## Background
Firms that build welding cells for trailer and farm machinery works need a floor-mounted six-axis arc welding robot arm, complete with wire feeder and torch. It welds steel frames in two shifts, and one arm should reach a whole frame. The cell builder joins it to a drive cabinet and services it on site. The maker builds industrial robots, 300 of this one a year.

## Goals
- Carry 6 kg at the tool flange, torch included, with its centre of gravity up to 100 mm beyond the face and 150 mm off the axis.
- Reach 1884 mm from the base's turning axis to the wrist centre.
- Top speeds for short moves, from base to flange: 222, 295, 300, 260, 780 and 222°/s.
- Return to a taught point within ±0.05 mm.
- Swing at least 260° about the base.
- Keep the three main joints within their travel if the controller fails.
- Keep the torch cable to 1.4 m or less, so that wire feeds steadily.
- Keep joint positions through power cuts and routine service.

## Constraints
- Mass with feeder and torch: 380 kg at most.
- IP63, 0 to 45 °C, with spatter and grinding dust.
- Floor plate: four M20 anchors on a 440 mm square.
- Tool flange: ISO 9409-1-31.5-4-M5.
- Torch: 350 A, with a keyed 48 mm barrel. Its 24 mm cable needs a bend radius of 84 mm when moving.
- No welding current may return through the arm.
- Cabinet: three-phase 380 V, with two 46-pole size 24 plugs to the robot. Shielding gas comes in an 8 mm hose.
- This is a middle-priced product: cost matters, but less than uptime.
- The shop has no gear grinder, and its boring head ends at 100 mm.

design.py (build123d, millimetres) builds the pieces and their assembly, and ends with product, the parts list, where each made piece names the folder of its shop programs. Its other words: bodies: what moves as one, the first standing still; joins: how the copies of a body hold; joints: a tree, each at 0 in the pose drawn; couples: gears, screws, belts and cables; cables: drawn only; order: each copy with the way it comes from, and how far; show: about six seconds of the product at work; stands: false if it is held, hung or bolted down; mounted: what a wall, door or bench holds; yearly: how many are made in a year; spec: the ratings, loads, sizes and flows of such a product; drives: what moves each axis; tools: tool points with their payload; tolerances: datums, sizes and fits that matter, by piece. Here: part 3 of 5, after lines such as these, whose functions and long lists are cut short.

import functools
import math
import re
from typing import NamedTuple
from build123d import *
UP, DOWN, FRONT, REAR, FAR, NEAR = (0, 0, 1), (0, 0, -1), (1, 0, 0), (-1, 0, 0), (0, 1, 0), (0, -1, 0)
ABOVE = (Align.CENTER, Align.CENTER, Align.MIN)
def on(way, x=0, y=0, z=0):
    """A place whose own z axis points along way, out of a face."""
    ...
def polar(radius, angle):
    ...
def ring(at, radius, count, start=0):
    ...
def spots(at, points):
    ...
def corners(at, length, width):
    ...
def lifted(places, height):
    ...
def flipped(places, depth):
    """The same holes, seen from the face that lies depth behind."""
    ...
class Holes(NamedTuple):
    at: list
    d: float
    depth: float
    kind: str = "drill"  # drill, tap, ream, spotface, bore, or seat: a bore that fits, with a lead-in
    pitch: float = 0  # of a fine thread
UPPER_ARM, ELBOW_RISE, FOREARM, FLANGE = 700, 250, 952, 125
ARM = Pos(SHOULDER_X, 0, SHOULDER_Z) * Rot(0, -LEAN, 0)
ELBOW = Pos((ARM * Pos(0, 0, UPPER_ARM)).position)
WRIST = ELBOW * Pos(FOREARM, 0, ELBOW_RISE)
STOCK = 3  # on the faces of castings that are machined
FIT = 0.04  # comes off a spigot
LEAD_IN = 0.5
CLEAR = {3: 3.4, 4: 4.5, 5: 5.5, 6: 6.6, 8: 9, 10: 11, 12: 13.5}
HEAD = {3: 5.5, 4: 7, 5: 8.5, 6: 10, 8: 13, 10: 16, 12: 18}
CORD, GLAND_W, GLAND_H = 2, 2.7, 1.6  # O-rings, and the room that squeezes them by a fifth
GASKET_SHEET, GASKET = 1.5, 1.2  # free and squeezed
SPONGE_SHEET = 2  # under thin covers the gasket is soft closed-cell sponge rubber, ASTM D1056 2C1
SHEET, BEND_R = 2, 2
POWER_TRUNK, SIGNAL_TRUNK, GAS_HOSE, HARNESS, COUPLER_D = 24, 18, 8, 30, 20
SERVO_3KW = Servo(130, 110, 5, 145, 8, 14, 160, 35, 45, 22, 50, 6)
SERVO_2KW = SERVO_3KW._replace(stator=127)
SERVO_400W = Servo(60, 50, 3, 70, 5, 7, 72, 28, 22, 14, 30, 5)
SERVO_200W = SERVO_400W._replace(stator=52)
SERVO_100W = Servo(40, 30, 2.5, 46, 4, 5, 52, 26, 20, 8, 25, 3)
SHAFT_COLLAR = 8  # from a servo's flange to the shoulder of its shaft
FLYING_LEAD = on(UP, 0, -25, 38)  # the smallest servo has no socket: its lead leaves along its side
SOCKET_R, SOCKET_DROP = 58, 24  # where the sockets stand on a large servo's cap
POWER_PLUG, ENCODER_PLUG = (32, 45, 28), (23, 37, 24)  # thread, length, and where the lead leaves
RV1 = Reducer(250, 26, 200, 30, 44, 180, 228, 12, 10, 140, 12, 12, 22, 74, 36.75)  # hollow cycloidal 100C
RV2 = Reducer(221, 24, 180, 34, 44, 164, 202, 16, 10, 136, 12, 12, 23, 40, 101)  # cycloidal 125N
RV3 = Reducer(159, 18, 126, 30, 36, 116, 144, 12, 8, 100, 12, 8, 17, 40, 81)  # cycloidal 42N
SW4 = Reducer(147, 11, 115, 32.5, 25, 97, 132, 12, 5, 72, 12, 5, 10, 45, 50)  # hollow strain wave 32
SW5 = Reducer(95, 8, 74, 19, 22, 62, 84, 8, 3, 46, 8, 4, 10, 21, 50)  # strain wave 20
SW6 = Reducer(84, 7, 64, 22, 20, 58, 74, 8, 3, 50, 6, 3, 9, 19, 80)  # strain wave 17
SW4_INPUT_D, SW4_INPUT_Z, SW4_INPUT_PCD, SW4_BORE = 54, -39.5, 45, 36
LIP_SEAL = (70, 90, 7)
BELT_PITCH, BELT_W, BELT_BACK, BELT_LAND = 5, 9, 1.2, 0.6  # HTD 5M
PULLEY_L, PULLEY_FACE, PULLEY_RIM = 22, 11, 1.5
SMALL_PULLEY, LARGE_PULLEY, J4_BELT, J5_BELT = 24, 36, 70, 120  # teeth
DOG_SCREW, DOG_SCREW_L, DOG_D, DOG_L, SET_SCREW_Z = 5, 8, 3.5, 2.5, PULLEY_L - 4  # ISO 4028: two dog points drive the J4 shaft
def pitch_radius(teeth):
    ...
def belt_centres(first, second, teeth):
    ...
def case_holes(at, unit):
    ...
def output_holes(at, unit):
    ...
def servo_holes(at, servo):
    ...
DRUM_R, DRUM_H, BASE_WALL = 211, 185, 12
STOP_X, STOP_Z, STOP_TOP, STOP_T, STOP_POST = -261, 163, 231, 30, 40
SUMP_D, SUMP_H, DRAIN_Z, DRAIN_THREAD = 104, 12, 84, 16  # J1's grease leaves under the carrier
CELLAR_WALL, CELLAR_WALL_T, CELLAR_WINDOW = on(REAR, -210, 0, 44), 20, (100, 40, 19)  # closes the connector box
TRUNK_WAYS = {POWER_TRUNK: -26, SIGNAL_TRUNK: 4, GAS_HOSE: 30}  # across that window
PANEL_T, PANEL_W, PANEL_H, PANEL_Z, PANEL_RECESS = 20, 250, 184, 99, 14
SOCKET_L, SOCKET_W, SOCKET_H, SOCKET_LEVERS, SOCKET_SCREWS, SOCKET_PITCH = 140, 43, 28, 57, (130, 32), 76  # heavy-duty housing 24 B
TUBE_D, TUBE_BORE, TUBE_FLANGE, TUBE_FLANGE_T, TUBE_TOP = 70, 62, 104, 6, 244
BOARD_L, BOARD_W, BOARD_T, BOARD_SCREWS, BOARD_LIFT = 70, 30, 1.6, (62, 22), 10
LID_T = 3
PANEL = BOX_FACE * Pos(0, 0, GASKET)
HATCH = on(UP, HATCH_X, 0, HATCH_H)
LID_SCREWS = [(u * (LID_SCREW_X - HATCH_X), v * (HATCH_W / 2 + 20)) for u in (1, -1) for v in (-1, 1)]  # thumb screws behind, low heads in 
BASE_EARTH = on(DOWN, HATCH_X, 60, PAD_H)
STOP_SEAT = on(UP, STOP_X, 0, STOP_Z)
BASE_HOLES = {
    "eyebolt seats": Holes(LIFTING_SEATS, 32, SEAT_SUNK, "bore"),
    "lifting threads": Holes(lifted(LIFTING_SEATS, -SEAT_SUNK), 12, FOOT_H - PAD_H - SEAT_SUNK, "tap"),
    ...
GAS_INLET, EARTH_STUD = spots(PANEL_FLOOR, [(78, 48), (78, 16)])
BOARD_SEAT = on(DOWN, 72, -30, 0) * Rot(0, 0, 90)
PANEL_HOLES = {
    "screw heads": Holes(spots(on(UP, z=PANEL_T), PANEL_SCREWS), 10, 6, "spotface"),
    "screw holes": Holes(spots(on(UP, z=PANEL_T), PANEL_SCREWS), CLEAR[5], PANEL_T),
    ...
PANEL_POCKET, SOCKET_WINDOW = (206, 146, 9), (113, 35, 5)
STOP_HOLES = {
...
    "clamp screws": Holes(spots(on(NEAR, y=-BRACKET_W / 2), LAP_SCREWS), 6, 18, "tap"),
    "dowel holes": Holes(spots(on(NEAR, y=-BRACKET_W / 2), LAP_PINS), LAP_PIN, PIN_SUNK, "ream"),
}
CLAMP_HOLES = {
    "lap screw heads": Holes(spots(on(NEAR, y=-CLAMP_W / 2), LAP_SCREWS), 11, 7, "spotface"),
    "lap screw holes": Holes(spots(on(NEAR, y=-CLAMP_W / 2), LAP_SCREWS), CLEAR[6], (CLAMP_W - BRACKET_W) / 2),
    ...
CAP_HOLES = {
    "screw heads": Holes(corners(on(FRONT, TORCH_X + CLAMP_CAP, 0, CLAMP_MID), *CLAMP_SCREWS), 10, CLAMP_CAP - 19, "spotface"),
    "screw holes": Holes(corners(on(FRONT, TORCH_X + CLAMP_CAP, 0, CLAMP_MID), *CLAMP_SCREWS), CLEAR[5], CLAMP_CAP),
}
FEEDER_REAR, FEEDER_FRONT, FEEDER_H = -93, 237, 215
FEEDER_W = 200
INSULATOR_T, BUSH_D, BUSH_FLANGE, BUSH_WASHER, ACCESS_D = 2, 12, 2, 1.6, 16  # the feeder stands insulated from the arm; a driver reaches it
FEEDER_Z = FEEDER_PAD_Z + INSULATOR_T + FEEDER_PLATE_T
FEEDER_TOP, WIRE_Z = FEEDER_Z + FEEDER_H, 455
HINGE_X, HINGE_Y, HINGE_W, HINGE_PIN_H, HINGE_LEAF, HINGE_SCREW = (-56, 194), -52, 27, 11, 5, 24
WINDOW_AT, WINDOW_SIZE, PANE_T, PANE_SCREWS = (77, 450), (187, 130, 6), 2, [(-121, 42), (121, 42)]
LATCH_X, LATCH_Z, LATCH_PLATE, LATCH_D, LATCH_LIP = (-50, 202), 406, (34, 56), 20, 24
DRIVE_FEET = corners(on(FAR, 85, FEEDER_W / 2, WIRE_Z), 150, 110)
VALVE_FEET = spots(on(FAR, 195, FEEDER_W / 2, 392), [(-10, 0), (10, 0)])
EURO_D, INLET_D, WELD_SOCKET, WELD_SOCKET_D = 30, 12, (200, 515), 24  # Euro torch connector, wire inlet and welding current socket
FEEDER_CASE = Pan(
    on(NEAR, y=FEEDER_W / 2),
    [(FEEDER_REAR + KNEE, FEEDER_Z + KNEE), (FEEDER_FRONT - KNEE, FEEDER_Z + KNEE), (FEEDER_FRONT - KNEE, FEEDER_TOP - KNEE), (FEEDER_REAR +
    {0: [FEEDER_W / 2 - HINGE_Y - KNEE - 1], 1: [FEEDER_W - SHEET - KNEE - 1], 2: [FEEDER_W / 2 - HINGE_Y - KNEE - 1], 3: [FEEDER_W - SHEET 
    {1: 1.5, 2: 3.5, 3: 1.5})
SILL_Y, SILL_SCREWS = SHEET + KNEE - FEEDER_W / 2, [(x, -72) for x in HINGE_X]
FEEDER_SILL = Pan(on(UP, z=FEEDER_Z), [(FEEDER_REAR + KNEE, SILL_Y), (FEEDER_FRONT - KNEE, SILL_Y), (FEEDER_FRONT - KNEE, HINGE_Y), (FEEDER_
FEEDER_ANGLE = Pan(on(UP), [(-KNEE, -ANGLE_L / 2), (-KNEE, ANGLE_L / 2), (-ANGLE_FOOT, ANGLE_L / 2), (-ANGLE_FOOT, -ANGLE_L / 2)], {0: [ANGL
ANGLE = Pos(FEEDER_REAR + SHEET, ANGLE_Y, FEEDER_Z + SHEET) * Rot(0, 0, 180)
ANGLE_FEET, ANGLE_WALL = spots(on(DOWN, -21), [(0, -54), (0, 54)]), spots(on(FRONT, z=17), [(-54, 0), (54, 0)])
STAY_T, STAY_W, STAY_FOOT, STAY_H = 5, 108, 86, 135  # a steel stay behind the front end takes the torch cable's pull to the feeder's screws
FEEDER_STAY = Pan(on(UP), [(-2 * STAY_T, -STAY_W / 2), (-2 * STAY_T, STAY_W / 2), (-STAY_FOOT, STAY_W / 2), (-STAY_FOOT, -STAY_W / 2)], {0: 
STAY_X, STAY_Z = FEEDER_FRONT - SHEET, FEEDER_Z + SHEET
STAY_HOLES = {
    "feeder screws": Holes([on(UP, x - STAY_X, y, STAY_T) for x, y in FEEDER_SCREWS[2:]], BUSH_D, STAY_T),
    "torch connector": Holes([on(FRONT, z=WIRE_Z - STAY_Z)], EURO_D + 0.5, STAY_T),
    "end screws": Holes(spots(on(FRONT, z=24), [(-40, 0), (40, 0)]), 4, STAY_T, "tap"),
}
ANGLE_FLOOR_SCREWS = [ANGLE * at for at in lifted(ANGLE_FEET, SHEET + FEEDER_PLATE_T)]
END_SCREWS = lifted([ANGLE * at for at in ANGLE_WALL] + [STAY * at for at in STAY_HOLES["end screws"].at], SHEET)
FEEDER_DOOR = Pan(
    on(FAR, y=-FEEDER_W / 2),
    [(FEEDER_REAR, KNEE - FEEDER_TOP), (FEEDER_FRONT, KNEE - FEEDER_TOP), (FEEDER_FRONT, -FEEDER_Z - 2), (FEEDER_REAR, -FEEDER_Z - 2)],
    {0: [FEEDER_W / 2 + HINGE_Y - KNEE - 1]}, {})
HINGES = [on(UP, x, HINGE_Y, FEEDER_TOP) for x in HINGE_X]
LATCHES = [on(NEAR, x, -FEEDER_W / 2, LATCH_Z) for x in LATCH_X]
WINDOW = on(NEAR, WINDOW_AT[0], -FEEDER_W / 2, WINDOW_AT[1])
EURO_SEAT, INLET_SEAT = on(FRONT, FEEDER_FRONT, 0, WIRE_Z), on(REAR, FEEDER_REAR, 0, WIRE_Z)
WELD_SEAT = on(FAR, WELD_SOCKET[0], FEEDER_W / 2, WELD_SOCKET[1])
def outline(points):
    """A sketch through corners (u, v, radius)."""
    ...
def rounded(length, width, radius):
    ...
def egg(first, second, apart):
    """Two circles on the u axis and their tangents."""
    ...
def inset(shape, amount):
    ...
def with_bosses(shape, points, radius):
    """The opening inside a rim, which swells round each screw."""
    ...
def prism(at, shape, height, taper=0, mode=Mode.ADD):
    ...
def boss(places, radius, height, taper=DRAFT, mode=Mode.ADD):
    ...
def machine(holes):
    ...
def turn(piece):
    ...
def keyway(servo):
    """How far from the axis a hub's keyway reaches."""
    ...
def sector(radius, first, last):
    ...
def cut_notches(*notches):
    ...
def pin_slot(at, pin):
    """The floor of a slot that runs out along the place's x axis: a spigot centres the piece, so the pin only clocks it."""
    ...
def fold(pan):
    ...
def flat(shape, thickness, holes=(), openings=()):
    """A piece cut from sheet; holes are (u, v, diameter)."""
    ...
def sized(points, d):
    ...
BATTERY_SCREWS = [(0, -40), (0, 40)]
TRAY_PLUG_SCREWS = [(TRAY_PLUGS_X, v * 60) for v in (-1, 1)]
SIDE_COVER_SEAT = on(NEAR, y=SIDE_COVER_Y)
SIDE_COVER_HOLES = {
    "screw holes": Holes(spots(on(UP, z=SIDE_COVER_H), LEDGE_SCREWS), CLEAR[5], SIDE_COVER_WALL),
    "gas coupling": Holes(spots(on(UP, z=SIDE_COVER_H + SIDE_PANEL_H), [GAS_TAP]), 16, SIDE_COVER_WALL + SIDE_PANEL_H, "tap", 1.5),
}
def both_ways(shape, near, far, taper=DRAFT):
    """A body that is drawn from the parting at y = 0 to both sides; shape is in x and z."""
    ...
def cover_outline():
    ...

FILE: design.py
def cheek_parting():
    """The outline at the parting, from which the draft leads to the covers."""
    return inset(cover_outline(), -CHEEK_OUT * math.tan(math.radians(CHEEK_DRAFT)))


def cheek_opening():
    return with_bosses(inset(cover_outline(), COVER_RIM), COVER_BOSSES, 7.5)


def oval(x, wide, high):
    with BuildSketch(Plane(on(FRONT, x))) as shape:
        Ellipse(wide, high)
    return shape.sketch


@functools.cache
def forearm_skin():
    slope = math.degrees(math.atan((RIB_ROOT_R - RIB_END_R) / (RIB_END - FORE_ROOT)))
    with BuildPart() as forearm:
        both_ways(cheek_parting(), CHEEK_OUT, CHEEK_OUT, CHEEK_DRAFT)
        loft([oval(*row) for row in FORE_TUBE])
        with BuildSketch(Plane.XY) as flange:
            Polygon((FORE_ROOT - 4, 0), (FORE_ROOT + FORE_FLANGE + 4, 0), (FORE_ROOT + FORE_FLANGE + 4, 62), (FORE_ROOT + FORE_FLANGE, COLLAR_D / 2), (FORE_ROOT, COLLAR_D / 2),
                    (FORE_ROOT, FORE_SPIGOT / 2), (FORE_ROOT - 4, FORE_SPIGOT / 2), align=None)
        revolve(flange.sketch, Axis.X)
        for angle in range(0, 360, 90):  # the ribs at the sides run into the cheeks
            length = RIB_END - FORE_ROOT + (RIB_W if angle % 180 else -RIB_W)
            with Locations(Rot(angle, 0, 0) * Pos(FORE_ROOT + 10, 0, RIB_ROOT_R - RIB_W / 2) * Rot(0, 90 + slope, 0)):
                Cylinder(RIB_W / 2, length, align=ABOVE)
                with Locations((0, 0, length)):
                    Cone(RIB_W / 2, 3, RIB_W, align=ABOVE)
    return forearm.part


@functools.cache
def fork_gap():
    with BuildPart() as gap:
        prism(on(UP, FORK_END + 110, 0, -100), rounded(220, 2 * CHEEK_IN, 24), 200)
        boss([on(NEAR, y=-CHEEK_BOSS), on(FAR, y=CHEEK_BOSS)], CHEEK_BOSS_R, CHEEK_IN - CHEEK_BOSS, 0, Mode.SUBTRACT)
    return gap.part


@functools.cache
def forearm_room(stock=0):
    """The tube's bore, the J5 motor's room, and the pockets behind the covers."""
    with BuildPart() as room:
        both_ways(inset(cheek_parting(), FORE_WALL), CHEEK_IN, CHEEK_IN, CHEEK_DRAFT)
        split(bisect_by=Plane.YZ.offset(FORK_END - FORE_WALL), keep=Keep.BOTTOM)
        loft([oval(FORE_ROOT + 30, 60, 60), oval(-510, 58, 58), oval(-450, 63, 56), oval(COVER_REAR - 10, 65, 53)], ruled=True)
        loft([oval(FORE_ROOT + 8, 54, 54), oval(FORE_ROOT + 30, 60, 60)])
        boss([on(REAR, FORE_ROOT + 8)], 54, 25, 0)
        for cheek in CHEEKS:
            prism(cheek * Pos(0, 0, CHEEK_FLOOR - CHEEK_OUT), cheek_opening(), CHEEK_OUT - CHEEK_FLOOR + 10)
        prism(J5_PLATE * Pos(0, 0, stock), rounded(PLATE_SIZE[0] + 30, PLATE_SIZE[1] + 2, 12), CHEEK_FLOOR - J5_PLATE_Y - stock, mode=Mode.SUBTRACT)
        prism(J5_PLATE * Pos(0, 0, 10), rounded(*MOTOR_WINDOW), -25)
        prism(on(NEAR, -290, -CHEEK_IN + 2), rounded(200, 76, 30), 15)
    return room.part


def make_forearm():
    with BuildPart() as forearm:
        add(forearm_skin())
        add([fork_gap(), forearm_room()], mode=Mode.SUBTRACT)
        extrude(pin_slot(*FORE_SLOT), amount=PIN_SLOT_DEPTH, mode=Mode.SUBTRACT)
        machine(FOREARM_HOLES)
    return forearm.part


def cover_opening():
    return with_bosses(inset(cover_outline(), COVER_WALL + 1), COVER_BOSSES, 8.5)


@functools.cache
def forearm_cover_skin():
    with BuildPart() as cover:
        prism(on(UP), cover_outline(), COVER_H, 2)
        fillet(cover.edges().group_by(Axis.Z)[-1], COVER_EDGE)
    return cover.part


@functools.cache
def forearm_cover_room():
    with BuildPart() as room:
        prism(on(UP), cover_opening(), COVER_H - COVER_WALL, 3)
    return room.part


def make_forearm_cover():
    with BuildPart() as cover:
        add(forearm_cover_skin())
        add(forearm_cover_room(), mode=Mode.SUBTRACT)
        machine(COVER_HOLES)
    return cover.part


def make_forearm_gasket():
    return flat(cover_outline(), GASKET_SHEET, sized(COVER_SCREWS, CLEAR[4]), [cheek_opening()])


@functools.cache
def wrist_skin(stock=0):
    sides = on(NEAR), on(FAR)
    with BuildPart() as body:
        both_ways(egg(WRIST_R, BROW_R, BROW_X), WRIST_W, WRIST_W)
        fillet([e for e in body.edges() if abs(e.center().Y) > WRIST_W - 1], 4)
        with BuildSketch(Plane.XY.offset(NOSE_TOP - 2)):
            Circle(NECK_W / 2)
            Rectangle(NECK_W, 2 * WRIST_W - 2, mode=Mode.INTERSECT)
        extrude(amount=-NOSE_TOP - 10)
        boss([on(UP, z=NOSE_SPLIT)], NOSE_D / 2, NOSE_TOP - 2 - NOSE_SPLIT, 0)
        boss([on(UP, z=NOSE_TOP - 2)], NOSE_D / 2, 3, 81)
        boss(lifted(sides, WRIST_W), 38, WRIST_HUB - WRIST_W + stock, 10)
    return body.part


@functools.cache
def wrist_room():
    with BuildPart() as room:
        prism(on(FAR, y=WRIST_WALL - WRIST_W), egg(WRIST_R - WRIST_WALL, BROW_R - WRIST_WALL, BROW_X), 2 * (WRIST_W - WRIST_WALL))
        fillet([e for e in room.edges() if abs(e.center().Y) > 1], 4)
        boss([on(DOWN)], NOSE_SPIGOT / 2 - STOCK, -NOSE_SPLIT + 10, 0)
    return room.part


def make_wrist_body():
    with BuildPart() as body:
        add(wrist_skin())
        add(wrist_room(), mode=Mode.SUBTRACT)
        extrude(pin_slot(*WRIST_SLOT), amount=PIN_SLOT_DEPTH, mode=Mode.SUBTRACT)
        machine(WRIST_HOLES)
    return body.part


def make_trunnion():
    with BuildPart() as trunnion:
        turn(TRUNNION)
        machine(TRUNNION_HOLES)
    return trunnion.part


def make_wrist_nose():
    with BuildPart() as nose:
        turn(NOSE)
        cut_notches(NOSE_NOTCH)
        machine(NOSE_HOLES)
    return nose.part


def make_tool_flange():
    with BuildPart() as flange:
        turn(TOOL_FLANGE)
        cut_notches(TOOL_NOTCH)
        machine(TOOL_HOLES)
    return flange.part


# ================================================================ torch mount


def bracket_plan():
    with BuildSketch() as plan:
        Circle(BRACKET_PAD_R)
        Rectangle(TORCH_X, 2 * BRACKET_PAD_R, align=(Align.MIN, Align.CENTER))
    return plan.sketch


def flute_floor():
    return Plane(BRACKET_FLUTE).offset(-FLUTE_H) * rounded(46, 12, 5)


def make_torch_bracket():
    with BuildPart() as bracket:
        prism(on(NEAR, y=BRACKET_W / 2), outline(BRACKET), BRACKET_W)
        prism(on(DOWN), bracket_plan(), CLAMP_H - CLAMP_TOP, mode=Mode.INTERSECT)
        Cylinder((TOOL_RECESS - FIT) / 2, BRACKET_SPIGOT, align=ABOVE)
        chamfer(bracket.edges().sort_by(Axis.Z)[-1], LEAD_IN)
        extrude(pin_slot(*BRACKET_SLOT), amount=PIN_SLOT_DEPTH, mode=Mode.SUBTRACT)
        extrude(flute_floor(), amount=FLUTE_H, mode=Mode.SUBTRACT)
        machine(BRACKET_HOLES)
    return bracket.part


def jaw(points):
    with BuildSketch() as shape:
        add(outline(points))
        with Locations((TORCH_X, 0)):
            Circle(TORCH_D / 2, mode=Mode.SUBTRACT)
    return shape.sketch


def clamp_outline():
    split_x, side, cheek = TORCH_X - CLAMP_GAP, CLAMP_W / 2, -BRACKET_W / 2
    return jaw([(CLAMP_X, -side, 3), (split_x, -side, 0), (split_x, side, 0), (CLAMP_BACK, side, 6), (CLAMP_BACK, cheek, 7), (CLAMP_X, cheek, 0)])


def cap_outline():
    side = CLAMP_W / 2
    return jaw([(TORCH_X + CLAMP_GAP, -side, 0), (TORCH_X + CLAMP_CAP, -side, 16), (TORCH_X + CLAMP_CAP, side, 16), (TORCH_X + CLAMP_GAP, side, 0)])


def make_torch_clamp():
    with BuildPart() as clamp:
        prism(on(UP, z=CLAMP_TOP - CLAMP_H), clamp_outline(), CLAMP_H)
        machine(CLAMP_HOLES)
    return clamp.part


def make_clamp_cap():
    with BuildPart() as cap:
        prism(on(UP, z=CLAMP_TOP - CLAMP_H), cap_outline(), CLAMP_H)
        machine(CAP_HOLES)
    return cap.part


# ================================================================ wire feeder


def make_feeder_insulator():
    shape = Pos((BARREL_FRONT + BARREL_REAR) / 2, 0) * rounded(BARREL_FRONT - BARREL_REAR, FEEDER_PAD_W + 8, 3)
    return flat(shape, INSULATOR_T, [(*FEEDER_LEADS, LEAD_HOLE), *sized(FEEDER_SCREWS, CLEAR[8])])


def make_feeder_plate():
    length = FEEDER_FRONT - FEEDER_REAR - 14
    holes = [(*FEEDER_LEADS, LEAD_HOLE), *sized(FEEDER_SCREWS, BUSH_D), *sized(SILL_SCREWS, 5), *sized(ANGLE_FLOOR_SCREWS, CLEAR[4])]
    return flat(Pos(FEEDER_REAR + length / 2, 0) * rounded(length, FEEDER_W - 16, 10), FEEDER_PLATE_T, holes)


def hinge_holes(side):
    return [at for hinge in HINGES for at in spots(hinge, [(u * 7, side * HINGE_SCREW) for u in (-1, 1)])]


def make_feeder_case():
    floor = on(UP, z=FEEDER_Z + SHEET)
    with BuildPart() as case:
        fold(FEEDER_CASE)
        machine({
            "floor screws": Holes(spots(floor, FEEDER_SCREWS), BUSH_D, SHEET),
            "driver": Holes(spots(on(UP, z=FEEDER_TOP), FEEDER_SCREWS), ACCESS_D, SHEET),
            "leads": Holes(spots(floor, [FEEDER_LEADS]), LEAD_HOLE, SHEET),
            "angle": Holes(lifted(ANGLE_FLOOR_SCREWS, -FEEDER_PLATE_T), CLEAR[4], SHEET),
            "ends": Holes(END_SCREWS, CLEAR[4], SHEET),
            "drive and valve": Holes(DRIVE_FEET + VALVE_FEET, CLEAR[5], SHEET),
            "hinges": Holes(hinge_holes(1), CLINCH_D, SHEET),
            "torch connector": Holes([EURO_SEAT], EURO_D + 0.5, SHEET),
            "wire inlet": Holes([INLET_SEAT], INLET_D + 0.5, SHEET),
            "welding current": Holes([WELD_SEAT], WELD_SOCKET_D + 0.5, SHEET),
        })
    return case.part


def make_feeder_angle():
    with BuildPart() as angle:
        fold(FEEDER_ANGLE)
        machine({"clinch nuts": Holes(ANGLE_FEET + ANGLE_WALL, CLINCH_D, SHEET)})
    return angle.part


def make_feeder_stay():
    with BuildPart() as stay:
        fold(FEEDER_STAY)
        machine(STAY_HOLES)
    return stay.part


def make_feeder_sill():  # the latches catch behind it
    with BuildPart() as sill:
        fold(FEEDER_SILL)
        machine({"screws": Holes(spots(on(UP, z=FEEDER_Z + SHEET), SILL_SCREWS), CLEAR[5], SHEET)})
    return sill.part


def make_feeder_door():
    with BuildPart() as door:
        fold(FEEDER_DOOR)
        prism(WINDOW, rounded(*WINDOW_SIZE), -SHEET, mode=Mode.SUBTRACT)
        machine({
            "hinges": Holes(hinge_holes(-1), CLINCH_D, SHEET),
            "latches": Holes(LATCHES, LATCH_D + 0.5, SHEET),
            "pane": Holes(spots(WINDOW, PANE_SCREWS), CLEAR[4], SHEET),
        })
    return door.part


def make_feeder_window():
    u, v, ear = WINDOW_SIZE[0] / 2 + 6, WINDOW_SIZE[1] / 2 + 6, PANE_SCREWS[1][0] + 10
    half = [(u, -v, 6), (u, 22, 6), (ear, 22, 6), (ear, v, 6)]
    return flat(outline(half + [(-a, b, r) for a, b, r in half[::-1]]), PANE_T, sized(PANE_SCREWS, 5.5))


# ================================================================ bought: servos, reducers, belts and bearings

PLAY = 0.1  # between the fixed and the turning part of a unit


def spun(start, outside, inside=()):
    with BuildPart() as piece:
        turn(Turned(start, outside, inside))
    return piece.part


def hollow(start, steps):
    """Room for a turning part."""
    for d, end in steps:
        boss([on(UP, z=start - PLAY)], d / 2 + PLAY, end - start + 2 * PLAY, 0, Mode.SUBTRACT)
        start = end


def hexagon(across, z, height, mode=Mode.ADD):
    with BuildSketch(Plane.XY.offset(z)) as flats:
        RegularPolygon(across / 2, 6, major_radius=False)
    extrude(flats.sketch, amount=height, mode=mode)


def key(servo, z, length, mode=Mode.ADD):
    """A parallel key on the x side of a shaft, or its way in a hub."""
    with Locations((0, 0, z)):
        Box(keyway(servo) - 0.4 * (mode == Mode.ADD), servo.key, length, align=(Align.MIN, Align.CENTER, Align.MIN), mode=mode)


def rotor_steps(servo):
    """Shaft, magnets, brake disc and encoder disc; the flange's face is z = 0."""
    journal, brake, encoder = servo.shaft + 3, servo.stator + 10, servo.stator + servo.brake + 6
    return [(servo.shaft, -SHAFT_COLLAR), (journal, 1.5 * servo.flange), (round(0.54 * servo.frame), servo.stator - servo.flange),
            (journal, brake), (round(0.6 * servo.frame), brake + 5), (journal, encoder), (round(0.4 * servo.frame), encoder + 2)]


def servo_section(servo):
    across = servo.pcd - HEAD[servo.screw] - 2
    with BuildSketch() as section:
        Rectangle(servo.frame, servo.frame)
        Rectangle(across, across, rotation=45, mode=Mode.INTERSECT)
    return section.sketch


def end_thread(servo):
    return Holes([on(DOWN, z=-servo.shaft_l)], *((6, 24) if servo.shaft > 20 else (3, 10)))


def servo_sockets(servo):
    """Power and encoder; the x axis of each looks toward the flange."""
    z = servo.length - SOCKET_DROP
    return [Location(Plane(Vector(way) * SOCKET_R + Vector(0, 0, z), x_dir=DOWN, z_dir=way)) for way in (REAR, NEAR)]


def lead_box(servo):
    """The socket of a small servo's one cable."""
    return on(NEAR, 0, -servo.frame / 2 - 8, servo.stator + servo.brake / 2)


@functools.cache
def make_servo_stator(servo):
    with BuildPart() as stator:
        prism(on(UP), rounded(servo.frame, servo.frame, servo.screw), servo.flange)
        prism(on(UP), servo_section(servo), servo.stator)
        turn(Turned(-servo.spigot_h, [(servo.spigot - FIT, 1)], []))
        if servo == SERVO_100W:
            prism(FLYING_LEAD * Pos(0, 0.5), rounded(12, 11, 2), -16)
        hollow(-servo.shaft_l, rotor_steps(servo))
        machine({"screws": Holes(servo_holes(on(UP, z=servo.flange), servo), CLEAR[servo.screw], servo.flange)})
    return stator.part


@functools.cache
def make_servo_rotor(servo):
    with BuildPart() as rotor:
        turn(Turned(-servo.shaft_l, rotor_steps(servo), []))
        key(servo, 2 - servo.shaft_l, servo.shaft_l - SHAFT_COLLAR - 4)
        machine({"end": end_thread(servo)})
    return rotor.part


@functools.cache
def make_servo_brake(servo):
    with BuildPart() as brake:
        prism(on(UP, z=servo.stator), servo_section(servo), servo.brake)
        chamfer(brake.faces().filter_by(Plane.XY).edges(), 1)
        if servo.frame == SERVO_400W.frame:
            prism(lead_box(servo), rounded(16, 20, 2), -10)
        hollow(-servo.shaft_l, rotor_steps(servo))
    return brake.part


@functools.cache
def make_servo_encoder(servo):
    with BuildPart() as cap:
        boss([on(UP, z=servo.stator + servo.brake)], round(0.43 * servo.frame), servo.cap, 0)
        fillet(cap.edges().sort_by(Axis.Z)[-1], servo.frame / 40)
        if servo.frame > 100:
            for at, (thread, _, _) in zip(servo_sockets(servo), (POWER_PLUG, ENCODER_PLUG)):
                prism(at, rounded(thread + 6, thread + 6, 3), -10)
                boss([at], thread / 2, 10, 0)
        hollow(-servo.shaft_l, rotor_steps(servo))
    return cap.part


def plug_outlet(plug):
    return on(FRONT, plug[0] - 2, 0, plug[2])


@functools.cache
def make_motor_plug(plug):
    thread, length, _ = plug
    with BuildPart() as elbow:
        turn(Turned(0, [(thread + 8, 15), (thread + 3, length)], []))
        boss(flipped([plug_outlet(plug)], 0), thread / 3, thread - 2, 0)
        boss([on(UP)], thread / 2, 11, 0, Mode.SUBTRACT)
    return elbow.part


def output_steps(unit):
    """The carrier or the flexspline, with the race of the joint's bearing; it starts 5 inside the case."""
    return [(round(0.72 * unit.pilot), 0), (unit.out_d - FIT, 2), (unit.out_d + 4, unit.flange - 2), (unit.out_d - FIT, unit.out_z)]


def output_threads(unit):
    return Holes(output_holes(on(UP, z=unit.out_z), unit), unit.out_screw, unit.out_depth)


@functools.cache
def make_reducer_case(unit, opening):
    with BuildPart() as case:
        turn(Turned(-unit.depth, [(unit.pilot - FIT, 0), (unit.od, unit.flange), (unit.pilot - FIT, unit.out_z - 6)], [(opening + 2 * PLAY, unit.out_z - 6)]))
        hollow(5 - unit.depth, output_steps(unit))
        machine({"screws": Holes(case_holes(on(UP, z=unit.flange), unit), CLEAR[unit.screw], unit.flange)})
    return case.part


INPUT_HUB, INPUT_STEM, RV1_SLEEVE, RV1_INPUT_Z = 38, 22, 90, J1_SEAT.position.Z - GEAR_Z
RV1_INPUT = Holes(ring(on(DOWN, z=RV1_INPUT_Z), GEAR_SCREW_R, 6), 6, 12)
SW4_INPUT = Holes(ring(on(DOWN, z=SW4_INPUT_Z), SW4_INPUT_PCD / 2, 6), 4, 9)


@functools.cache
def make_reducer_carrier(unit, o_ring):
    face = on(UP, z=unit.out_z)
    with BuildPart() as carrier:
        turn(Turned(5 - unit.depth, output_steps(unit), [(unit.bore, unit.out_z)]))
        with BuildSketch(Plane(face)):
            Circle(o_ring / 2 + GLAND_W)
            Circle(o_ring / 2, mode=Mode.SUBTRACT)
        extrude(amount=-GLAND_H, mode=Mode.SUBTRACT)
        if unit == RV1:
            hollow(-unit.depth, [(RV1_SLEEVE, -8)])
            machine({"grease ways": Holes(ring(face, SUMP_D / 2 - 6, 3), 12, unit.out_z + unit.depth)})  # between the crankshafts
        else:
            planet = (o_ring - INPUT_STEM - 11) / 4
            machine({"gear room": Holes([face], o_ring - 8, 14)})
            boss(ring(face * Pos(0, 0, -14), INPUT_STEM / 2 + 0.5 + planet, 3), planet, 10, 0)
        machine({"threads": output_threads(unit)})
    return carrier.part


def make_input_sleeve():
    with BuildPart() as sleeve:
        turn(Turned(RV1_INPUT_Z - 3, [(GEAR_PILOT - FIT, RV1_INPUT_Z), (128, RV1_INPUT_Z + RV1_INPUT.depth), (RV1_SLEEVE, -8)], [(RV1.bore, -8)]))
        machine({"threads": RV1_INPUT})
    return sleeve.part


def make_input_gear(unit, seat, motor_seat):
    motor = seat.position.Y - motor_seat.position.Y
    shoulder, end = motor + SHAFT_COLLAR, motor + SERVO_3KW.shaft_l + 1
    with BuildPart() as gear:
        turn(Turned(shoulder, [(INPUT_HUB, end + 5), (INPUT_STEM, unit.out_z - 4)], [(SERVO_3KW.shaft, end), (CLEAR[6], unit.out_z - 4)]))
        key(SERVO_3KW, shoulder, end - shoulder, Mode.SUBTRACT)
    return gear.part


def make_flexspline(unit):
    steps = output_steps(unit)
    with BuildPart() as output:
        turn(Turned(5 - unit.depth, steps, [(steps[0][0] - 4, 0), (unit.bore, unit.out_z)]))
        machine({"threads": output_threads(unit)})
    return output.part


def generator_steps(unit, shaft, end):
    return [(shaft, 5 - unit.depth), (output_steps(unit)[0][0] - 4 - 2 * PLAY, 14 - unit.depth), (unit.bore - 2 * PLAY, end)]


J5_STUB, J6_HUB, J6_WEB_Z = J5_UNIT.position.Y - J5_PLATE_Y - SERVO_200W.shaft_l, 16, -3


def make_j4_generator():
    with BuildPart() as generator:
        turn(Turned(SW4_INPUT_Z, generator_steps(SW4, SW4_INPUT_D - FIT, SW4.out_z - 5), [(SW4_BORE, SW4.out_z - 5)]))
        machine({"threads": SW4_INPUT})
    return generator.part

def make_j5_generator():
    with BuildPart() as generator:
        turn(Turned(J5_STUB, generator_steps(SW5, SERVO_200W.shaft, 8), []))
        key(SERVO_200W, J5_STUB + 2, PULLEY_L - 4)
    return generator.part


def make_j6_generator():
    end = J6_SEAT.position.Z - J6_MOTOR_Z + SERVO_100W.shaft_l
    with BuildPart() as generator:
        turn(Turned(-SW6.depth, generator_steps(SW6, J6_HUB, J6_WEB_Z), [(SERVO_100W.shaft, end), (CLEAR[3], J6_WEB_Z)]))
        key(SERVO_100W, -SW6.depth, SW6.depth + end, Mode.SUBTRACT)
    return generator.part


SET_SCREW = Holes([Rot(0, 0, 90) * on(FRONT, SERVO_400W.shaft / 2 + 6, 0, SET_SCREW_Z)], 4, 6)  # beside the key of a small pulley
DOG_SCREWS = Holes(lifted(DOG_SEATS, DOG_SCREW_L - DOG_L), DOG_SCREW, DOG_SCREW_L - DOG_L)


@functools.cache
def make_pulley(teeth, bore):
    threads = SET_SCREW if teeth == SMALL_PULLEY else DOG_SCREWS
    tip, flanged = pitch_radius(teeth) - BELT_LAND, PULLEY_FACE + 2 * PULLEY_RIM
    with BuildPart() as pulley:
        turn(Turned(0, [(2 * tip + 5, PULLEY_RIM), (2 * tip, flanged - PULLEY_RIM), (2 * tip + 5, flanged), (bore + 13, PULLEY_L)], [(bore, PULLEY_L)]))
        boss(ring(on(UP, z=PULLEY_RIM), tip - 0.55, teeth, 180 / teeth), 1.6, PULLEY_FACE, 0, Mode.SUBTRACT)
        machine({"set screws": threads._replace(at=lifted(threads.at, 1.5), depth=threads.depth + 2.5)})
        if teeth == SMALL_PULLEY:
            key(SERVO_400W, 0, PULLEY_L, Mode.SUBTRACT)
    return pulley.part


def belt_run(first, second, teeth):
    """The angle at which the belt leaves both pulleys, and the length of a straight run."""
    apart = belt_centres(first, second, teeth)
    leaves = math.degrees(math.acos((pitch_radius(first) - pitch_radius(second)) / apart))
    return leaves, apart * math.sin(math.radians(leaves))


def make_belt(first, second, teeth):
    """The first pulley is at the origin, the second on the x axis."""
    r1, r2, apart, sunk = pitch_radius(first), pitch_radius(second), belt_centres(first, second, teeth), BELT_LAND + 0.55
    leaves, run = belt_run(first, second, teeth)
    half = []
    for s in [(k + 0.5) * BELT_PITCH - r1 * math.radians(180 - leaves) for k in range(teeth // 2)]:
        turned = math.degrees(-s / r1 if s < 0 else min(run - s, 0) / r2)
        centre, radius = ((0, 0), r1) if s < run else ((apart, 0), r2)
        half.append(Vector(centre) + Vector(polar(radius - sunk, leaves + turned)) + Vector(polar(s, leaves - 90)) * (0 <= s < run))
    with BuildPart() as belt:
        with BuildSketch(Plane.XY.offset(PULLEY_RIM + (PULLEY_FACE - BELT_W) / 2)):
            add(egg(r1 + BELT_BACK, r2 + BELT_BACK, apart))
            add(egg(r1 - BELT_LAND, r2 - BELT_LAND, apart), mode=Mode.SUBTRACT)
            with Locations(*[(p.X, side * p.Y) for p in half for side in (1, -1)]):
                Circle(1.4)
        extrude(amount=BELT_W)
    return belt.part


def race_steps(size):
    bore, outer, width = size
    return [((bore + outer) / 2, 0.3 * width), ((bore + outer) / 2 + 2.4, 0.7 * width), ((bore + outer) / 2, width)]


def make_inner_ring(size):
    return spun(0, race_steps(size), [(size[0], size[2])])


def make_outer_ring(size):
    with BuildPart() as outer:
        turn(Turned(0, [(size[1], size[2])], []))
        hollow(0, race_steps(size))
    return outer.part


def make_lip_seal():
    bore, outer, width = LIP_SEAL
    return spun(0, [(outer, width)], [(outer - 5, width - 4), (bore - 0.4, width - 2), (bore + 3, width)])


@functools.cache
def make_circlip():
    inner, lug, back, gap, lug_w = CIRCLIP_GROOVE / 2, 4.4, 3, 4.2, 4
    with BuildPart() as circlip:
        with BuildSketch():
            with Locations((0, 0.2 * back)):
                Circle(inner + 0.8 * back)
            with Locations((0, -inner)):
                Rectangle(gap + 2 * lug_w, 2 * lug)
            Circle(inner + lug, mode=Mode.INTERSECT)
            Circle(inner, mode=Mode.SUBTRACT)
            with Locations((0, -inner)):
                Rectangle(gap, 2 * lug + 2, mode=Mode.SUBTRACT)
            with Locations((0, 2.5 - inner - lug)), GridLocations(gap + lug_w, 0, 2, 1):
                Circle(1, mode=Mode.SUBTRACT)  # for the pliers
        extrude(amount=CIRCLIP_T)
    return circlip.part


def make_o_ring(bore):
    with BuildPart() as o_ring:
        Torus((bore + CORD) / 2, CORD / 2)
    return o_ring.part


# ================================================================ bought: screws and fittings; a thread points to -z


@functools.cache
def make_screw(standard, d, length):
    with BuildPart() as screw:
        if standard == "ISO4026":
            turn(Turned(-length, [(d, 0)], []))
            hexagon(d / 2, 0, -d / 2, Mode.SUBTRACT)
        elif standard == "ISO7380":
            turn(Turned(-length, [(d, 0.5)], []))
            boss([on(UP)], 0.95 * d, 0.55 * d, 0)
            fillet(screw.edges().sort_by(Axis.Z)[-1], 0.45 * d)
            hexagon(0.6 * d, 0.55 * d, -0.4 * d, Mode.SUBTRACT)
        else:
            turn(Turned(-length, [(d, 0), (HEAD[d], d)], []))
            hexagon(0.8 * d, d, -0.55 * d, Mode.SUBTRACT)
    return screw.part


@functools.cache
def make_nut(d, across, height):
    with BuildPart() as nut:
        hexagon(across, 0, height)
        Hole(d / 2)
    return nut.part


def make_standoff(d, across, length, stud):
    with BuildPart() as standoff:
        hexagon(across, 0, length)
        turn(Turned(-stud, [(d, 1)], []))
        machine({"thread": Holes([on(UP, z=length)], d, 2.5 * d)})
    return standoff.part


def make_screw_plug():
    with BuildPart() as plug:
        turn(Turned(-8, [(GREASE_THREAD, 0), (14, 3)], []))
        hexagon(5, 3, -5, Mode.SUBTRACT)
    return plug.part


def make_headless(steps, socket):
    """A taper plug or a dog-point screw; its top is z = 0."""
    with BuildPart() as screw:
        turn(steps)
        hexagon(socket, 0, -0.6 * socket - 1, Mode.SUBTRACT)
    return screw.part


def make_buffer(size, thread):
    return spun(-thread - 4, [(thread, 0), (size, size)])


GLAND_L, GLAND_THREAD, GLAND_NUT, PANEL_NUT = 25, 16, 7, 4
GLAND_BORE, INSERT_D, INSERT_Z, INSERT_L = 34, 38, 3, 20
BUSH_BORES = [(-4, 0, 8.4), (4.6, 0, 6.4)]  # for the feeder's lead and hose


def make_gland():
    with BuildPart() as gland:
        turn(Turned(-GLAND_THREAD, [(HARNESS_GLAND, GLAND_L)], []))
        hexagon(HARNESS_GLAND + 5, 0, 18)
        Hole(GLAND_BORE / 2)
        boss([on(UP, z=INSERT_Z)], INSERT_D / 2, INSERT_L, 0, Mode.SUBTRACT)
    return gland.part


def make_gland_insert():
    with BuildPart() as insert:
        boss([on(UP, z=INSERT_Z)], INSERT_D / 2, INSERT_L, 0)
        for d, _, bore in GLAND_LEADS.values():
            with Locations(bore):
                Hole(d / 2)
    return insert.part


def make_cellar_seal():
    length, width, radius = CELLAR_WINDOW
    with BuildPart() as seal:
        prism(on(UP), rounded(*CELLAR_WINDOW), -CELLAR_WALL_T)
        prism(on(UP), rounded(length + 6, width + 6, radius + 3), 3)
        for d, u in TRUNK_WAYS.items():
            with Locations((u, 0)):
                Hole(d / 2)
    return seal.part


def make_lead_bush():
    with BuildPart() as bush:
        turn(Turned(-20, [(LEAD_HOLE, 0), (LEAD_HOLE + 6, 3)], []))
        for u, v, d in BUSH_BORES:
            with Locations((u, v)):
                Hole(d / 2)
    return bush.part


CLIP_T, CLIP_SLIT = 1.6, 1  # the slit that stays open between a two-legged clip's legs once it grips

LEAD_CLIP_H = 2 * CLIP_T + CLIP_SLIT


def clip_eye(d):
    return on(FAR, -d / 2 - 12, 0, d / 2 + 2)


def make_clip(d, width, screw):
    eye = clip_eye(d)
    with BuildPart() as clip:
        boss(lifted([eye], -width / 2), d / 2 + 2, width, 0)
        prism(on(UP, eye.position.X / 2 + 3), rounded(8 - eye.position.X, width, 3), CLIP_T)
        machine({"eye": Holes(lifted([eye], width / 2), d, width), "screw": Holes([on(UP, z=CLIP_T)], CLEAR[screw], CLIP_T)})
    return clip.part


def make_lead_clip():  # a band round the coupler: the screw draws its upper leg down toward the lower one
    eye, width = clip_eye(COUPLER_D), 12
    leg = Pos(eye.position.X / 2 + 3, 0) * rounded(8 - eye.position.X, width, 3)
    with BuildPart() as clip:
        boss(lifted([eye], -width / 2), COUPLER_D / 2 + 2, width, 0)
        for z in (0, CLIP_T + CLIP_SLIT):
            prism(on(UP, z=z), leg, CLIP_T)
        with Locations((eye.position.X, 0, CLIP_T)):
            Box(COUPLER_D, width, CLIP_SLIT, align=(Align.MIN, Align.CENTER, Align.MIN), mode=Mode.SUBTRACT)
        machine({"eye": Holes(lifted([eye], width / 2), COUPLER_D, width), "screw": Holes([on(UP, z=LEAD_CLIP_H)], CLEAR[5], LEAD_CLIP_H)})
    return clip.part


SOCKET_FLANGE, SOCKET_BACK = 4, 26


def make_base_socket():
    length, width, radius = SOCKET_WINDOW
    with BuildPart() as socket:
        prism(on(UP), rounded(SOCKET_L, SOCKET_W, 4), SOCKET_FLANGE)
        prism(on(UP), rounded(length + 7, SOCKET_W, 4), SOCKET_H)
        prism(on(UP), rounded(length - 1, width - 1, radius), -SOCKET_BACK)
        for at in corners(on(UP, z=PANEL_RECESS + 1), length - 24, (SOCKET_LEVERS + SOCKET_W) / 2):  # the cheeks of the two locking levers
            prism(at, rounded(28, (SOCKET_LEVERS - SOCKET_W) / 2, 2), SOCKET_H - PANEL_RECESS - 1)
        prism(on(UP, z=SOCKET_H), rounded(length - 6, width - 6, 3), -10, mode=Mode.SUBTRACT)
        boss(spots(on(UP, z=SOCKET_H - 10), [((u - (n - 1) / 2) * 8, v) for v, n in ((-9, 11), (-3, 12), (3, 12), (9, 11)) for u in range(n)]), 1.25, 8, 0)
        machine({"screws": Holes(corners(on(UP, z=SOCKET_FLANGE), *SOCKET_SCREWS), CLEAR[4], SOCKET_FLANGE)})
    return socket.part


BATTERY_THREADS = Holes(spots(on(DOWN), BATTERY_SCREWS), 4, 10)
JUNCTION_THREADS = Holes(spots(on(DOWN, z=DISC_TOP + SHEET), TRAY_PLUG_SCREWS), 4, 10)


def make_battery_pack():
    with BuildPart() as pack:
        prism(on(UP), rounded(38, 96, 3), 22)
        machine({"threads": BATTERY_THREADS})
    return pack.part


def junction(way):
    """Where a lead leaves its plug on the turret's block."""
    return on(FRONT, TRAY_PLUGS_X + JUNCTION[0] / 2 + JUNCTION_PLUG_L, *JUNCTION_WAYS[way][:2])


def make_turret_block():
    with BuildPart() as block:
        prism(on(UP, TRAY_PLUGS_X, 0, DISC_TOP + SHEET), rounded(*JUNCTION[:2], 3), JUNCTION[2])
        for way, (_, _, d) in JUNCTION_WAYS.items():
            boss(flipped([junction(way)], 0), d / 2, JUNCTION_PLUG_L, 0)
        machine({"threads": JUNCTION_THREADS})
    return block.part


def block_way(column, side):
    """Where a lead leaves its plug on the elbow's block: side -1 below, 1 above."""
    return on((0, side, 0), column * PLUG_BLOCK_SCREWS, side * (PLUG_BLOCK[1] / 2 + BLOCK_PLUG_L), PLUG_BLOCK_T / 2)


def make_elbow_block():
    with BuildPart() as block:
        prism(on(UP), rounded(*PLUG_BLOCK), PLUG_BLOCK_T)
        boss(flipped([block_way(column, side) for column in (-1, 0, 1) for side in (-1, 1)], 0), COUPLER_D / 2, BLOCK_PLUG_L, 0)
        machine({"screws": Holes(spots(on(UP, z=PLUG_BLOCK_T), [(u * PLUG_BLOCK_SCREWS / 2, 0) for u in (-1, 1)]), CLEAR[4], PLUG_BLOCK_T)})
    return block.part


def make_cable_outlet():
    length, width, radius = OUTLET_SIZE
    with BuildPart() as outlet:
        prism(on(UP), rounded(length + 9, width + 10, radius + 5), 5)
        fillet(outlet.edges().group_by(Axis.Z)[-1], 2)
        prism(on(UP), rounded(*OUTLET_SIZE), -SERVICE_T)
        prism(on(UP, z=-SERVICE_T), rounded(length + 3, width + 3, radius + 1.5), -2)
        prism(on(UP, z=5), rounded(length - 14, width - 14, radius - 7), -9, mode=Mode.SUBTRACT)
    return outlet.part


# ================================================================ bought: torch, and the feeder's fittings

NECK_STUB = 61
NOZZLE = Pos(TORCH_X, 0, NECK_BEND_Z) * Rot(0, 180 + NECK_BEND, 0) * Pos(0, 0, NECK_STUB)


def make_torch_body():
    with BuildPart() as body:
        turn(Turned(CLAMP_TOP - CLAMP_H, [(TORCH_D, TORCH_TOP)], []))
        prism(on(REAR, -TORCH_D / 2, 0, CLAMP_MID), rounded(TORCH_KEY + FIT, 14, 2.5), -4.5, mode=Mode.SUBTRACT)  # the keyway
    return body.part


def make_torch_sensor():  # the neck gives way on a sprung seat inside, and opens a contact
    return spun(NECK_TOP, [(TORCH_D - 4, NECK_TOP + 3), (TORCH_D + 5, CLAMP_TOP - CLAMP_H)])


def make_torch_neck():
    with BuildPart() as neck:
        with BuildLine() as path:
            FilletPolyline((0, 0, NECK_TOP), (0, 0, NECK_BEND_Z), NOZZLE.position - Vector(TORCH_X, 0, 0), radius=70)
        with BuildSketch(Plane.XY.offset(NECK_TOP)):
            Circle(NECK_D / 2)
        sweep(path=path.line)
    return neck.part


def make_contact_tip():
    return spun(0, [(NOZZLE_D - 5, 40), (10, NOZZLE_L - 30), (7, NOZZLE_L - 1)], [(1.4, NOZZLE_L - 1)])


def make_nozzle():
    return spun(0, [(NOZZLE_D + 2, 14), (NOZZLE_D, NOZZLE_L - 22), (NOZZLE_D + 1.4, NOZZLE_L - 10), (NOZZLE_D - 1, NOZZLE_L)], [(NOZZLE_D - 5, NOZZLE_L)])


DRIVE_X, DRIVE_SIZE, DRIVE_Y, DRIVE_T, GUARD_X, GUARD_Y = 74, (208, 150, 6), 12, 10, 38, -22
DRIVE_PLATE = on(FAR, DRIVE_X, DRIVE_Y, WIRE_Z)
DRIVE_THREADS, VALVE_THREADS = Holes(lifted(DRIVE_FEET, -SHEET), 5, 14), Holes(lifted(VALVE_FEET, -SHEET), 5, 10)


def make_wire_drive():  # plate, worm gear and motor
    with BuildPart() as drive:
        prism(DRIVE_PLATE, rounded(*DRIVE_SIZE), DRIVE_T)
        boss(flipped(DRIVE_THREADS.at, 0), 7, FEEDER_W / 2 - SHEET - DRIVE_Y, 0)
        prism(DRIVE_PLATE * Pos(28, 0), rounded(72, 80, 14), 78)
        boss([on(REAR, DRIVE_X, 57, WIRE_Z)], 31, 120, 0)
        machine({"threads": DRIVE_THREADS})
    return drive.part


def make_feed_rolls():
    axles = corners(DRIVE_PLATE * Pos(30, 0) * Rot(180, 0, 0), 60, 41)
    with BuildPart() as rolls:
        prism(DRIVE_PLATE * Pos(30, 0), rounded(100, 90, 10), -3)
        boss(axles, 6, DRIVE_Y + 9, 0)
        boss(lifted(axles, DRIVE_Y - 6), 20, 12, 0)
    return rolls.part


def make_roll_guard():
    length = DRIVE_X + DRIVE_SIZE[0] / 2 - GUARD_X
    at = on(NEAR, GUARD_X + length / 2, DRIVE_Y, WIRE_Z)
    with BuildPart() as guard:
        prism(at, rounded(length, DRIVE_SIZE[1], 6), DRIVE_Y - GUARD_Y)
        prism(at, rounded(length + 10, DRIVE_SIZE[1] - 16, 2), DRIVE_Y - GUARD_Y - 3, mode=Mode.SUBTRACT)
    return guard.part


def make_wire_guide():  # with the pressure knob under it
    with BuildPart() as guide:
        prism(on(NEAR, 20, DRIVE_Y, WIRE_Z), rounded(32, 16, 2), DRIVE_Y + 8)
        prism(on(NEAR, 7, DRIVE_Y, WIRE_Z - 49), rounded(36, 33, 5), DRIVE_Y - GUARD_Y)
        prism(on(NEAR, 14, DRIVE_Y, WIRE_Z - 22), rounded(6, 36, 1), 2)
        machine({"wire": Holes([on(FRONT, GUARD_X, 0, WIRE_Z)], 3, GUARD_X)})
    return guide.part


VALVE = VALVE_THREADS.at[0] * Pos(10, 0) * Rot(180, 0, 0)


def make_gas_valve():
    with BuildPart() as valve:
        prism(VALVE, rounded(34, 26, 2), 22)
        boss([VALVE], 13, 54, 0)
        machine({"threads": VALVE_THREADS})
    return valve.part


DOOR_OPEN, LATCH_TURN, LUG = 110, 90, 30
HINGE_AXIS = on(FRONT, -HINGE_W / 2, 0, HINGE_PIN_H)


def make_hinge_leaf(side):
    """side 1 is on the case; side -1 is on the door, and its pin has a lug that limits the swing."""
    width = HINGE_W if side > 0 else HINGE_W / 2
    with BuildPart() as leaf:
        boss([on(FRONT, -width / 2, 0, HINGE_PIN_H)], 7, width, 0)
        with Locations((0, side * 6, 0)):
            Box(width, 8, HINGE_PIN_H, align=ABOVE)
        if side > 0:
            Box(HINGE_W / 2 + 2 * PLAY, 24, 3 * HINGE_PIN_H, align=ABOVE, mode=Mode.SUBTRACT)
            boss([HINGE_AXIS], 3 + PLAY, HINGE_W, 0, Mode.SUBTRACT)
            prism(HINGE_AXIS * Pos(0, 0, 2), sector(5 + PLAY, -DOOR_OPEN, LUG + 4), HINGE_W - 4, mode=Mode.SUBTRACT)
        else:
            boss([HINGE_AXIS], 3, HINGE_W, 0)
            prism(HINGE_AXIS * Pos(0, 0, 3), sector(5, 0, LUG), HINGE_W - 6)
        prism(on(UP, 0, side * 20), rounded(HINGE_W, 24, 2), HINGE_LEAF)
        machine({"screws": Holes(spots(on(UP, z=HINGE_LEAF), [(u * 7, side * HINGE_SCREW) for u in (-1, 1)]), CLEAR[4], HINGE_LEAF)})
    return leaf.part


LATCH_BACK, CAM_T, CAM_PLAY = -8, 3, 0.5  # the play leaves room for the powder coat on door and sill


def make_latch_housing():
    with BuildPart() as housing:
        prism(on(UP), rounded(*LATCH_PLATE, 3), 5)
        chamfer(housing.edges().group_by(Axis.Z)[-1], 1)
        turn(Turned(LATCH_BACK + PLAY, [(LATCH_D, 1)], []))
        hollow(LATCH_BACK, [(12, 3), (24, 6)])
        prism(on(UP, z=3), sector(9 + PLAY, -LATCH_TURN, LUG), -2.2, mode=Mode.SUBTRACT)
    return housing.part


def make_latch_knob():
    with BuildPart() as knob:
        turn(Turned(LATCH_BACK, [(12, 3), (24, 6)], []))
        prism(on(UP, z=6), rounded(22, 5, 2), 8)
        prism(on(UP, z=3), sector(9, 0, LUG), -2)
        prism(on(UP, z=LATCH_BACK), rounded(7, 7, 1), 0.3 - CAM_T)
        boss([on(UP, z=LATCH_BACK - CAM_T)], 2.5, 12, 0, Mode.SUBTRACT)
    return knob.part


def make_latch_cam():
    with BuildPart() as cam:
        prism(on(UP, 0, -15, LATCH_BACK), rounded(16, 46, 7.5), -CAM_T)
        boss([on(UP, 0, -31, LATCH_BACK)], 7, -LATCH_BACK - 2 * SHEET - CAM_PLAY, 20)
        prism(on(UP, z=LATCH_BACK), rounded(7, 7, 1), -CAM_T, mode=Mode.SUBTRACT)
    return cam.part


# ================================================================ where the copies go

WORLD, TORCH, FLIP = Location(), WRIST * Pos(0, 0, -FLANGE), Rot(180, 0, 0)
J1_MOTOR, J1_ROTOR = J1_MOTOR_SEAT, J1_MOTOR_SEAT * Rot(0, 0, J1_MOTOR_ANGLE + 180)
J2_MOTOR, J3_MOTOR = J2_MOTOR_SEAT * Rot(0, 0, 90), ELBOW * J3_MOTOR_SEAT * Rot(0, 0, 90)
J4_ROTOR, J5_ROTOR, J6_MOTOR = ELBOW * J4_PLATE * FLIP, WRIST * J5_PLATE * FLIP, WRIST * on(UP, z=J6_MOTOR_Z)
J4_MOTOR, J5_MOTOR = J4_ROTOR * Rot(0, 0, -90), J5_ROTOR * Rot(0, 0, -90)
LARGE_MOTORS = (J1_MOTOR, SERVO_2KW), (J2_MOTOR, SERVO_3KW), (J3_MOTOR, SERVO_2KW)
POWER_SOCKETS, ENCODER_SOCKETS = ([at * servo_sockets(servo)[k] for at, servo in LARGE_MOTORS] for k in (0, 1))
J3_UNIT, J4_UNIT, J6_UNIT = ELBOW * J3_SEAT, ELBOW * J4_SEAT, WRIST * J6_SEAT
J4_SHAFT_SEAT, SLEEVE_SEAT = J4_UNIT * Pos(0, 0, SW4_INPUT_Z) * FLIP, J4_UNIT * Pos(0, 0, SW4.out_z)
J4_PULLEY = ELBOW * J4_REAR * Pos(0, 0, SHAFT_COLLAR)
SMALL_PULLEYS = lifted([ELBOW * J4_PLATE, WRIST * J5_PLATE, WRIST * J5_PLATE * Pos(J5_CENTRES, 0)], SHAFT_COLLAR)
PINION_SEAT, WASHER_T = J1_ROTOR * Pos(0, 0, PINION_Z - MOTOR_PAD_Z), 3
TRAY_LID, POST_L, POST_STUD = Pos(0, 0, DISC_TOP + TRAY_H), TRAY_H - SHEET, 10
SERVICE_PLATE = ELBOW * SERVICE_FACE * Pos(0, 0, GASKET)
SERVICE_FRONT = SERVICE_PLATE * Pos(0, 0, SERVICE_T)
BATTERY_LID, PORT_SEATS = HATCH * Pos(0, 0, GASKET), [ARM * at for at in lifted(PORTS, GASKET)]
LEAD_BUSH = ELBOW * on(UP, *FEEDER_LEADS, FEEDER_Z + SHEET)
BOARD = PANEL * BOARD_SEAT * Pos(0, 0, BOARD_LIFT)
PANE = ELBOW * WINDOW * Pos(0, 0, -SHEET - PANE_T)
SQUEEZED, SUNK = Pos(0, 0, (GASKET - GASKET_SHEET) / 2), Pos(0, 0, -GLAND_H / 2)
SPONGE_SQUEEZED = Pos(0, 0, (GASKET - SPONGE_SHEET) / 2)


def over(frame, holes, grip=0):
    """The places that stand grip above a set of holes."""
    return [frame * at for at in lifted(holes.at, grip)]


GLAND, TRUNNION_BUSH, BUSH_L = ELBOW * HARNESS_ENTRY, WRIST * TRUNNION_SEAT * Pos(0, 0, 5), 8
HARNESS_CLIP, LEAD_CLIP = TURRET_HOLES["harness clip"].at[0], WRIST * FOREARM_HOLES["lead clip"].at[0] * Rot(0, 0, 90)
HOLDER, ELBOW_CLIP = ELBOW * HOLDER_SEAT, ELBOW * HOLDER_SEAT * HOLDER_HOLES["clip screw"].at[0]
COUPLER = LEAD_CLIP * clip_eye(COUPLER_D)
FEEDER_BUSHES = [ELBOW * on(UP, x, y, STAY_Z + STAY_T * (k > 1)) for k, (x, y) in enumerate(FEEDER_SCREWS)]
GREASE_PLUGS = TURRET_HOLES["J1 grease"].at + TURRET_HOLES["J2 grease"].at + over(ELBOW, ELBOW_HOLES["J3 grease"])
GAS_COUPLINGS = [PANEL * GAS_INLET, *over(SIDE_COVER_SEAT, SIDE_COVER_HOLES["gas coupling"])]
GROMMETS = spots(TRAY_LID, LID_GROMMETS)
BUFFERS = over(STOP_SEAT, STOP_HOLES["buffer threads"]) + flipped(over(STOP_SEAT, STOP_HOLES["buffer threads"]), STOP_POST)
J2_BUFFERS, J3_BUFFERS = TURRET_HOLES["buffer threads"].at, over(ELBOW, ELBOW_HOLES["buffer threads"])
CAMS = [ELBOW * at for at in LATCHES]
CLINCH_NUTS = flipped([ELBOW * at for at in hinge_holes(1) + hinge_holes(-1) + [ANGLE * at for at in ANGLE_WALL + ANGLE_FEET]] + TRAY_SCREWS, SHEET)


class Screws(NamedTuple):
    body: str
    at: list
    d: int
    length: int
    standard: str = "ISO4762"


SCREWS = {
    "Stop screw": Screws("base", over(STOP_SEAT, STOP_HOLES["screw heads"], -12), 12, 35),
    "Panel screw": Screws("base", over(PANEL, PANEL_HOLES["screw heads"], -6), 5, 25),
    "Socket screw": Screws("base", over(PANEL, PANEL_HOLES["socket screws"], SOCKET_FLANGE), 4, 10),
    "Earth screw": Screws("base", [PANEL * EARTH_STUD], 6, 16),
    "Board screw": Screws("base", corners(BOARD * Pos(0, 0, BOARD_T), *BOARD_SCREWS), 3, 6),
    "Battery screw": Screws("base", spots(BATTERY_LID * Pos(0, 0, LID_T), BATTERY_SCREWS), 4, 12, "ISO7380"),
    "Battery lid screw": Screws("base", spots(BATTERY_LID * Pos(0, 0, LID_T), LID_SCREWS[2:]), 5, 12, "ISO7380"),
    "Base earth screw": Screws("base", flipped([BASE_EARTH], BASE_WALL), 6, 10),
    "J1 carrier screw": Screws("base", BASE_HOLES["carrier screws"].at, 12, 50),
    "Tube screw": Screws("base", over(WORLD, BASE_HOLES["tube screws"], TUBE_FLANGE_T), 5, 16),

    "Gear screw, thread lock": Screws("J1 gear", over(Pos(0, 0, GEAR_Z), GEAR_HOLES["screw heads"], -7), 6, 25),
    "Pinion screw, thread lock": Screws("J1 rotor", [PINION_SEAT * FLIP * Pos(0, 0, WASHER_T)], 6, 20),
    "J1 case screw": Screws("turret", over(WORLD, TURRET_HOLES["J1 case screws"], RV1.flange), 10, 40),
    "J1 motor screw": Screws("turret", over(WORLD, TURRET_HOLES["J1 motor screws"], SERVO_2KW.flange), 8, 25),
    "J2 case screw": Screws("turret", over(WORLD, TURRET_HOLES["J2 case screws"], RV2.flange), 10, 40),
    "J2 motor screw": Screws("turret", over(WORLD, TURRET_HOLES["J2 motor screws"], SERVO_3KW.flange), 8, 25),
    "J2 input screw, thread lock": Screws("J2 rotor", [J2_SEAT * Pos(0, 0, RV2.out_z - 4)], 6, 80),
    "Column screw": Screws("turret", TURRET_HOLES["column screws"].at, 8, 10),
    "Tray block screw": Screws("turret", lifted(JUNCTION_THREADS.at, SHEET), 4, 10),
    "Tray screw, thread lock": Screws("turret", TRAY_SCREWS, 4, 6, "ISO7380"),
    "Tray lid screw": Screws("turret", spots(TRAY_LID * Pos(0, 0, LID_T), [*TRAY_POSTS, TONGUE_POST]), 6, 12, "ISO7380"),
    "Side cover screw": Screws("turret", over(SIDE_COVER_SEAT, SIDE_COVER_HOLES["screw holes"]), 5, 16),
    "Turret clip screw": Screws("turret", lifted([HARNESS_CLIP], CLIP_T), 6, 10),
    "J2 output screw": Screws("upper arm", over(ARM, ARM_HOLES["J2 screw heads"], RECESS_Y - ROOT_HEAD_Y), 12, 70),
    "J3 output screw": Screws("upper arm", over(ARM, ARM_HOLES["J3 screw heads"], ARM_OUT - TOP_HEAD_Y), 8, 80),
    "Port screw": Screws("upper arm", over(ARM, ARM_HOLES["port screws"], GASKET + PORT_T), 5, 12),
    "Recess screw": Screws("upper arm", over(ARM, ARM_HOLES["recess screws"]), 6, 8),
    "Bleed screw, thread lock": Screws("upper arm", over(ARM, ARM_HOLES["bleed screws"]), 6, 8, "ISO4026"),
    "J3 case screw": Screws("elbow", over(ELBOW, ELBOW_HOLES["J3 case screws"], RV3.flange), 8, 35),
    "J3 motor screw": Screws("elbow", over(ELBOW, ELBOW_HOLES["J3 motor screws"], SERVO_2KW.flange), 8, 30),
    "J3 input screw, thread lock": Screws("J3 rotor", [J3_UNIT * Pos(0, 0, RV3.out_z - 4)], 6, 70),
    "Web screw": Screws("elbow", over(ELBOW, ELBOW_HOLES["web screws"]) + flipped(over(ELBOW, ELBOW_HOLES["web screws"]), WEB_FAR - WEB_NEAR), 6, 8),
    "J4 case screw": Screws("elbow", over(ELBOW, ELBOW_HOLES["J4 case screws"], SW4.flange), 5, 20),
    "J4 shaft screw, thread lock": Screws("J4 shaft", flipped(over(J4_SHAFT_SEAT, SHAFT_HOLES["screw holes"]), SHAFT_FLANGE), 4, 14),
    "J4 motor screw": Screws("elbow", servo_holes(J4_MOTOR * Pos(0, 0, SERVO_400W.flange), SERVO_400W), 5, 12),
    "J4 motor set screw, thread lock": Screws("J4 rotor", over(SMALL_PULLEYS[0], SET_SCREW), 4, 6, "ISO4026"),
    "J4 plate screw, thread lock": Screws("elbow", over(ELBOW, ELBOW_HOLES["plate screws"], PLATE_T), 5, 16),
    "Rear cover screw": Screws("elbow", over(ELBOW, ELBOW_HOLES["cover screws"], 50), 5, 60),
    "Service screw": Screws("elbow", over(ELBOW, ELBOW_HOLES["service screws"], GASKET + SERVICE_T), 4, 12, "ISO7380"),
    "Elbow block screw": Screws("elbow", over(ELBOW, ELBOW_HOLES["plug block screws"], PLUG_BLOCK_T), 4, 35),
    "Harness bracket screw, thread lock": Screws("elbow", over(HOLDER, HOLDER_HOLES["screw holes"]), 5, 16),
    "Elbow clip screw, thread lock": Screws("elbow", lifted([ELBOW_CLIP], CLIP_T), 6, 10),
    "Feeder screw": Screws("elbow", lifted(FEEDER_BUSHES, BUSH_FLANGE + BUSH_WASHER), 8, 40),
    "Sill screw, thread lock": Screws("elbow", spots(ELBOW * on(UP, z=FEEDER_Z + SHEET), SILL_SCREWS), 5, 10, "ISO7380"),
    "Drive screw, thread lock": Screws("elbow", [ELBOW * at for at in DRIVE_FEET + VALVE_FEET], 5, 10, "ISO7380"),
    "Angle floor screw, thread lock": Screws("elbow", [ELBOW * at for at in ANGLE_FLOOR_SCREWS], 4, 16, "ISO7380"),
    "Angle end screw, thread lock": Screws("elbow", [ELBOW * at for at in END_SCREWS], 4, 8, "ISO7380"),
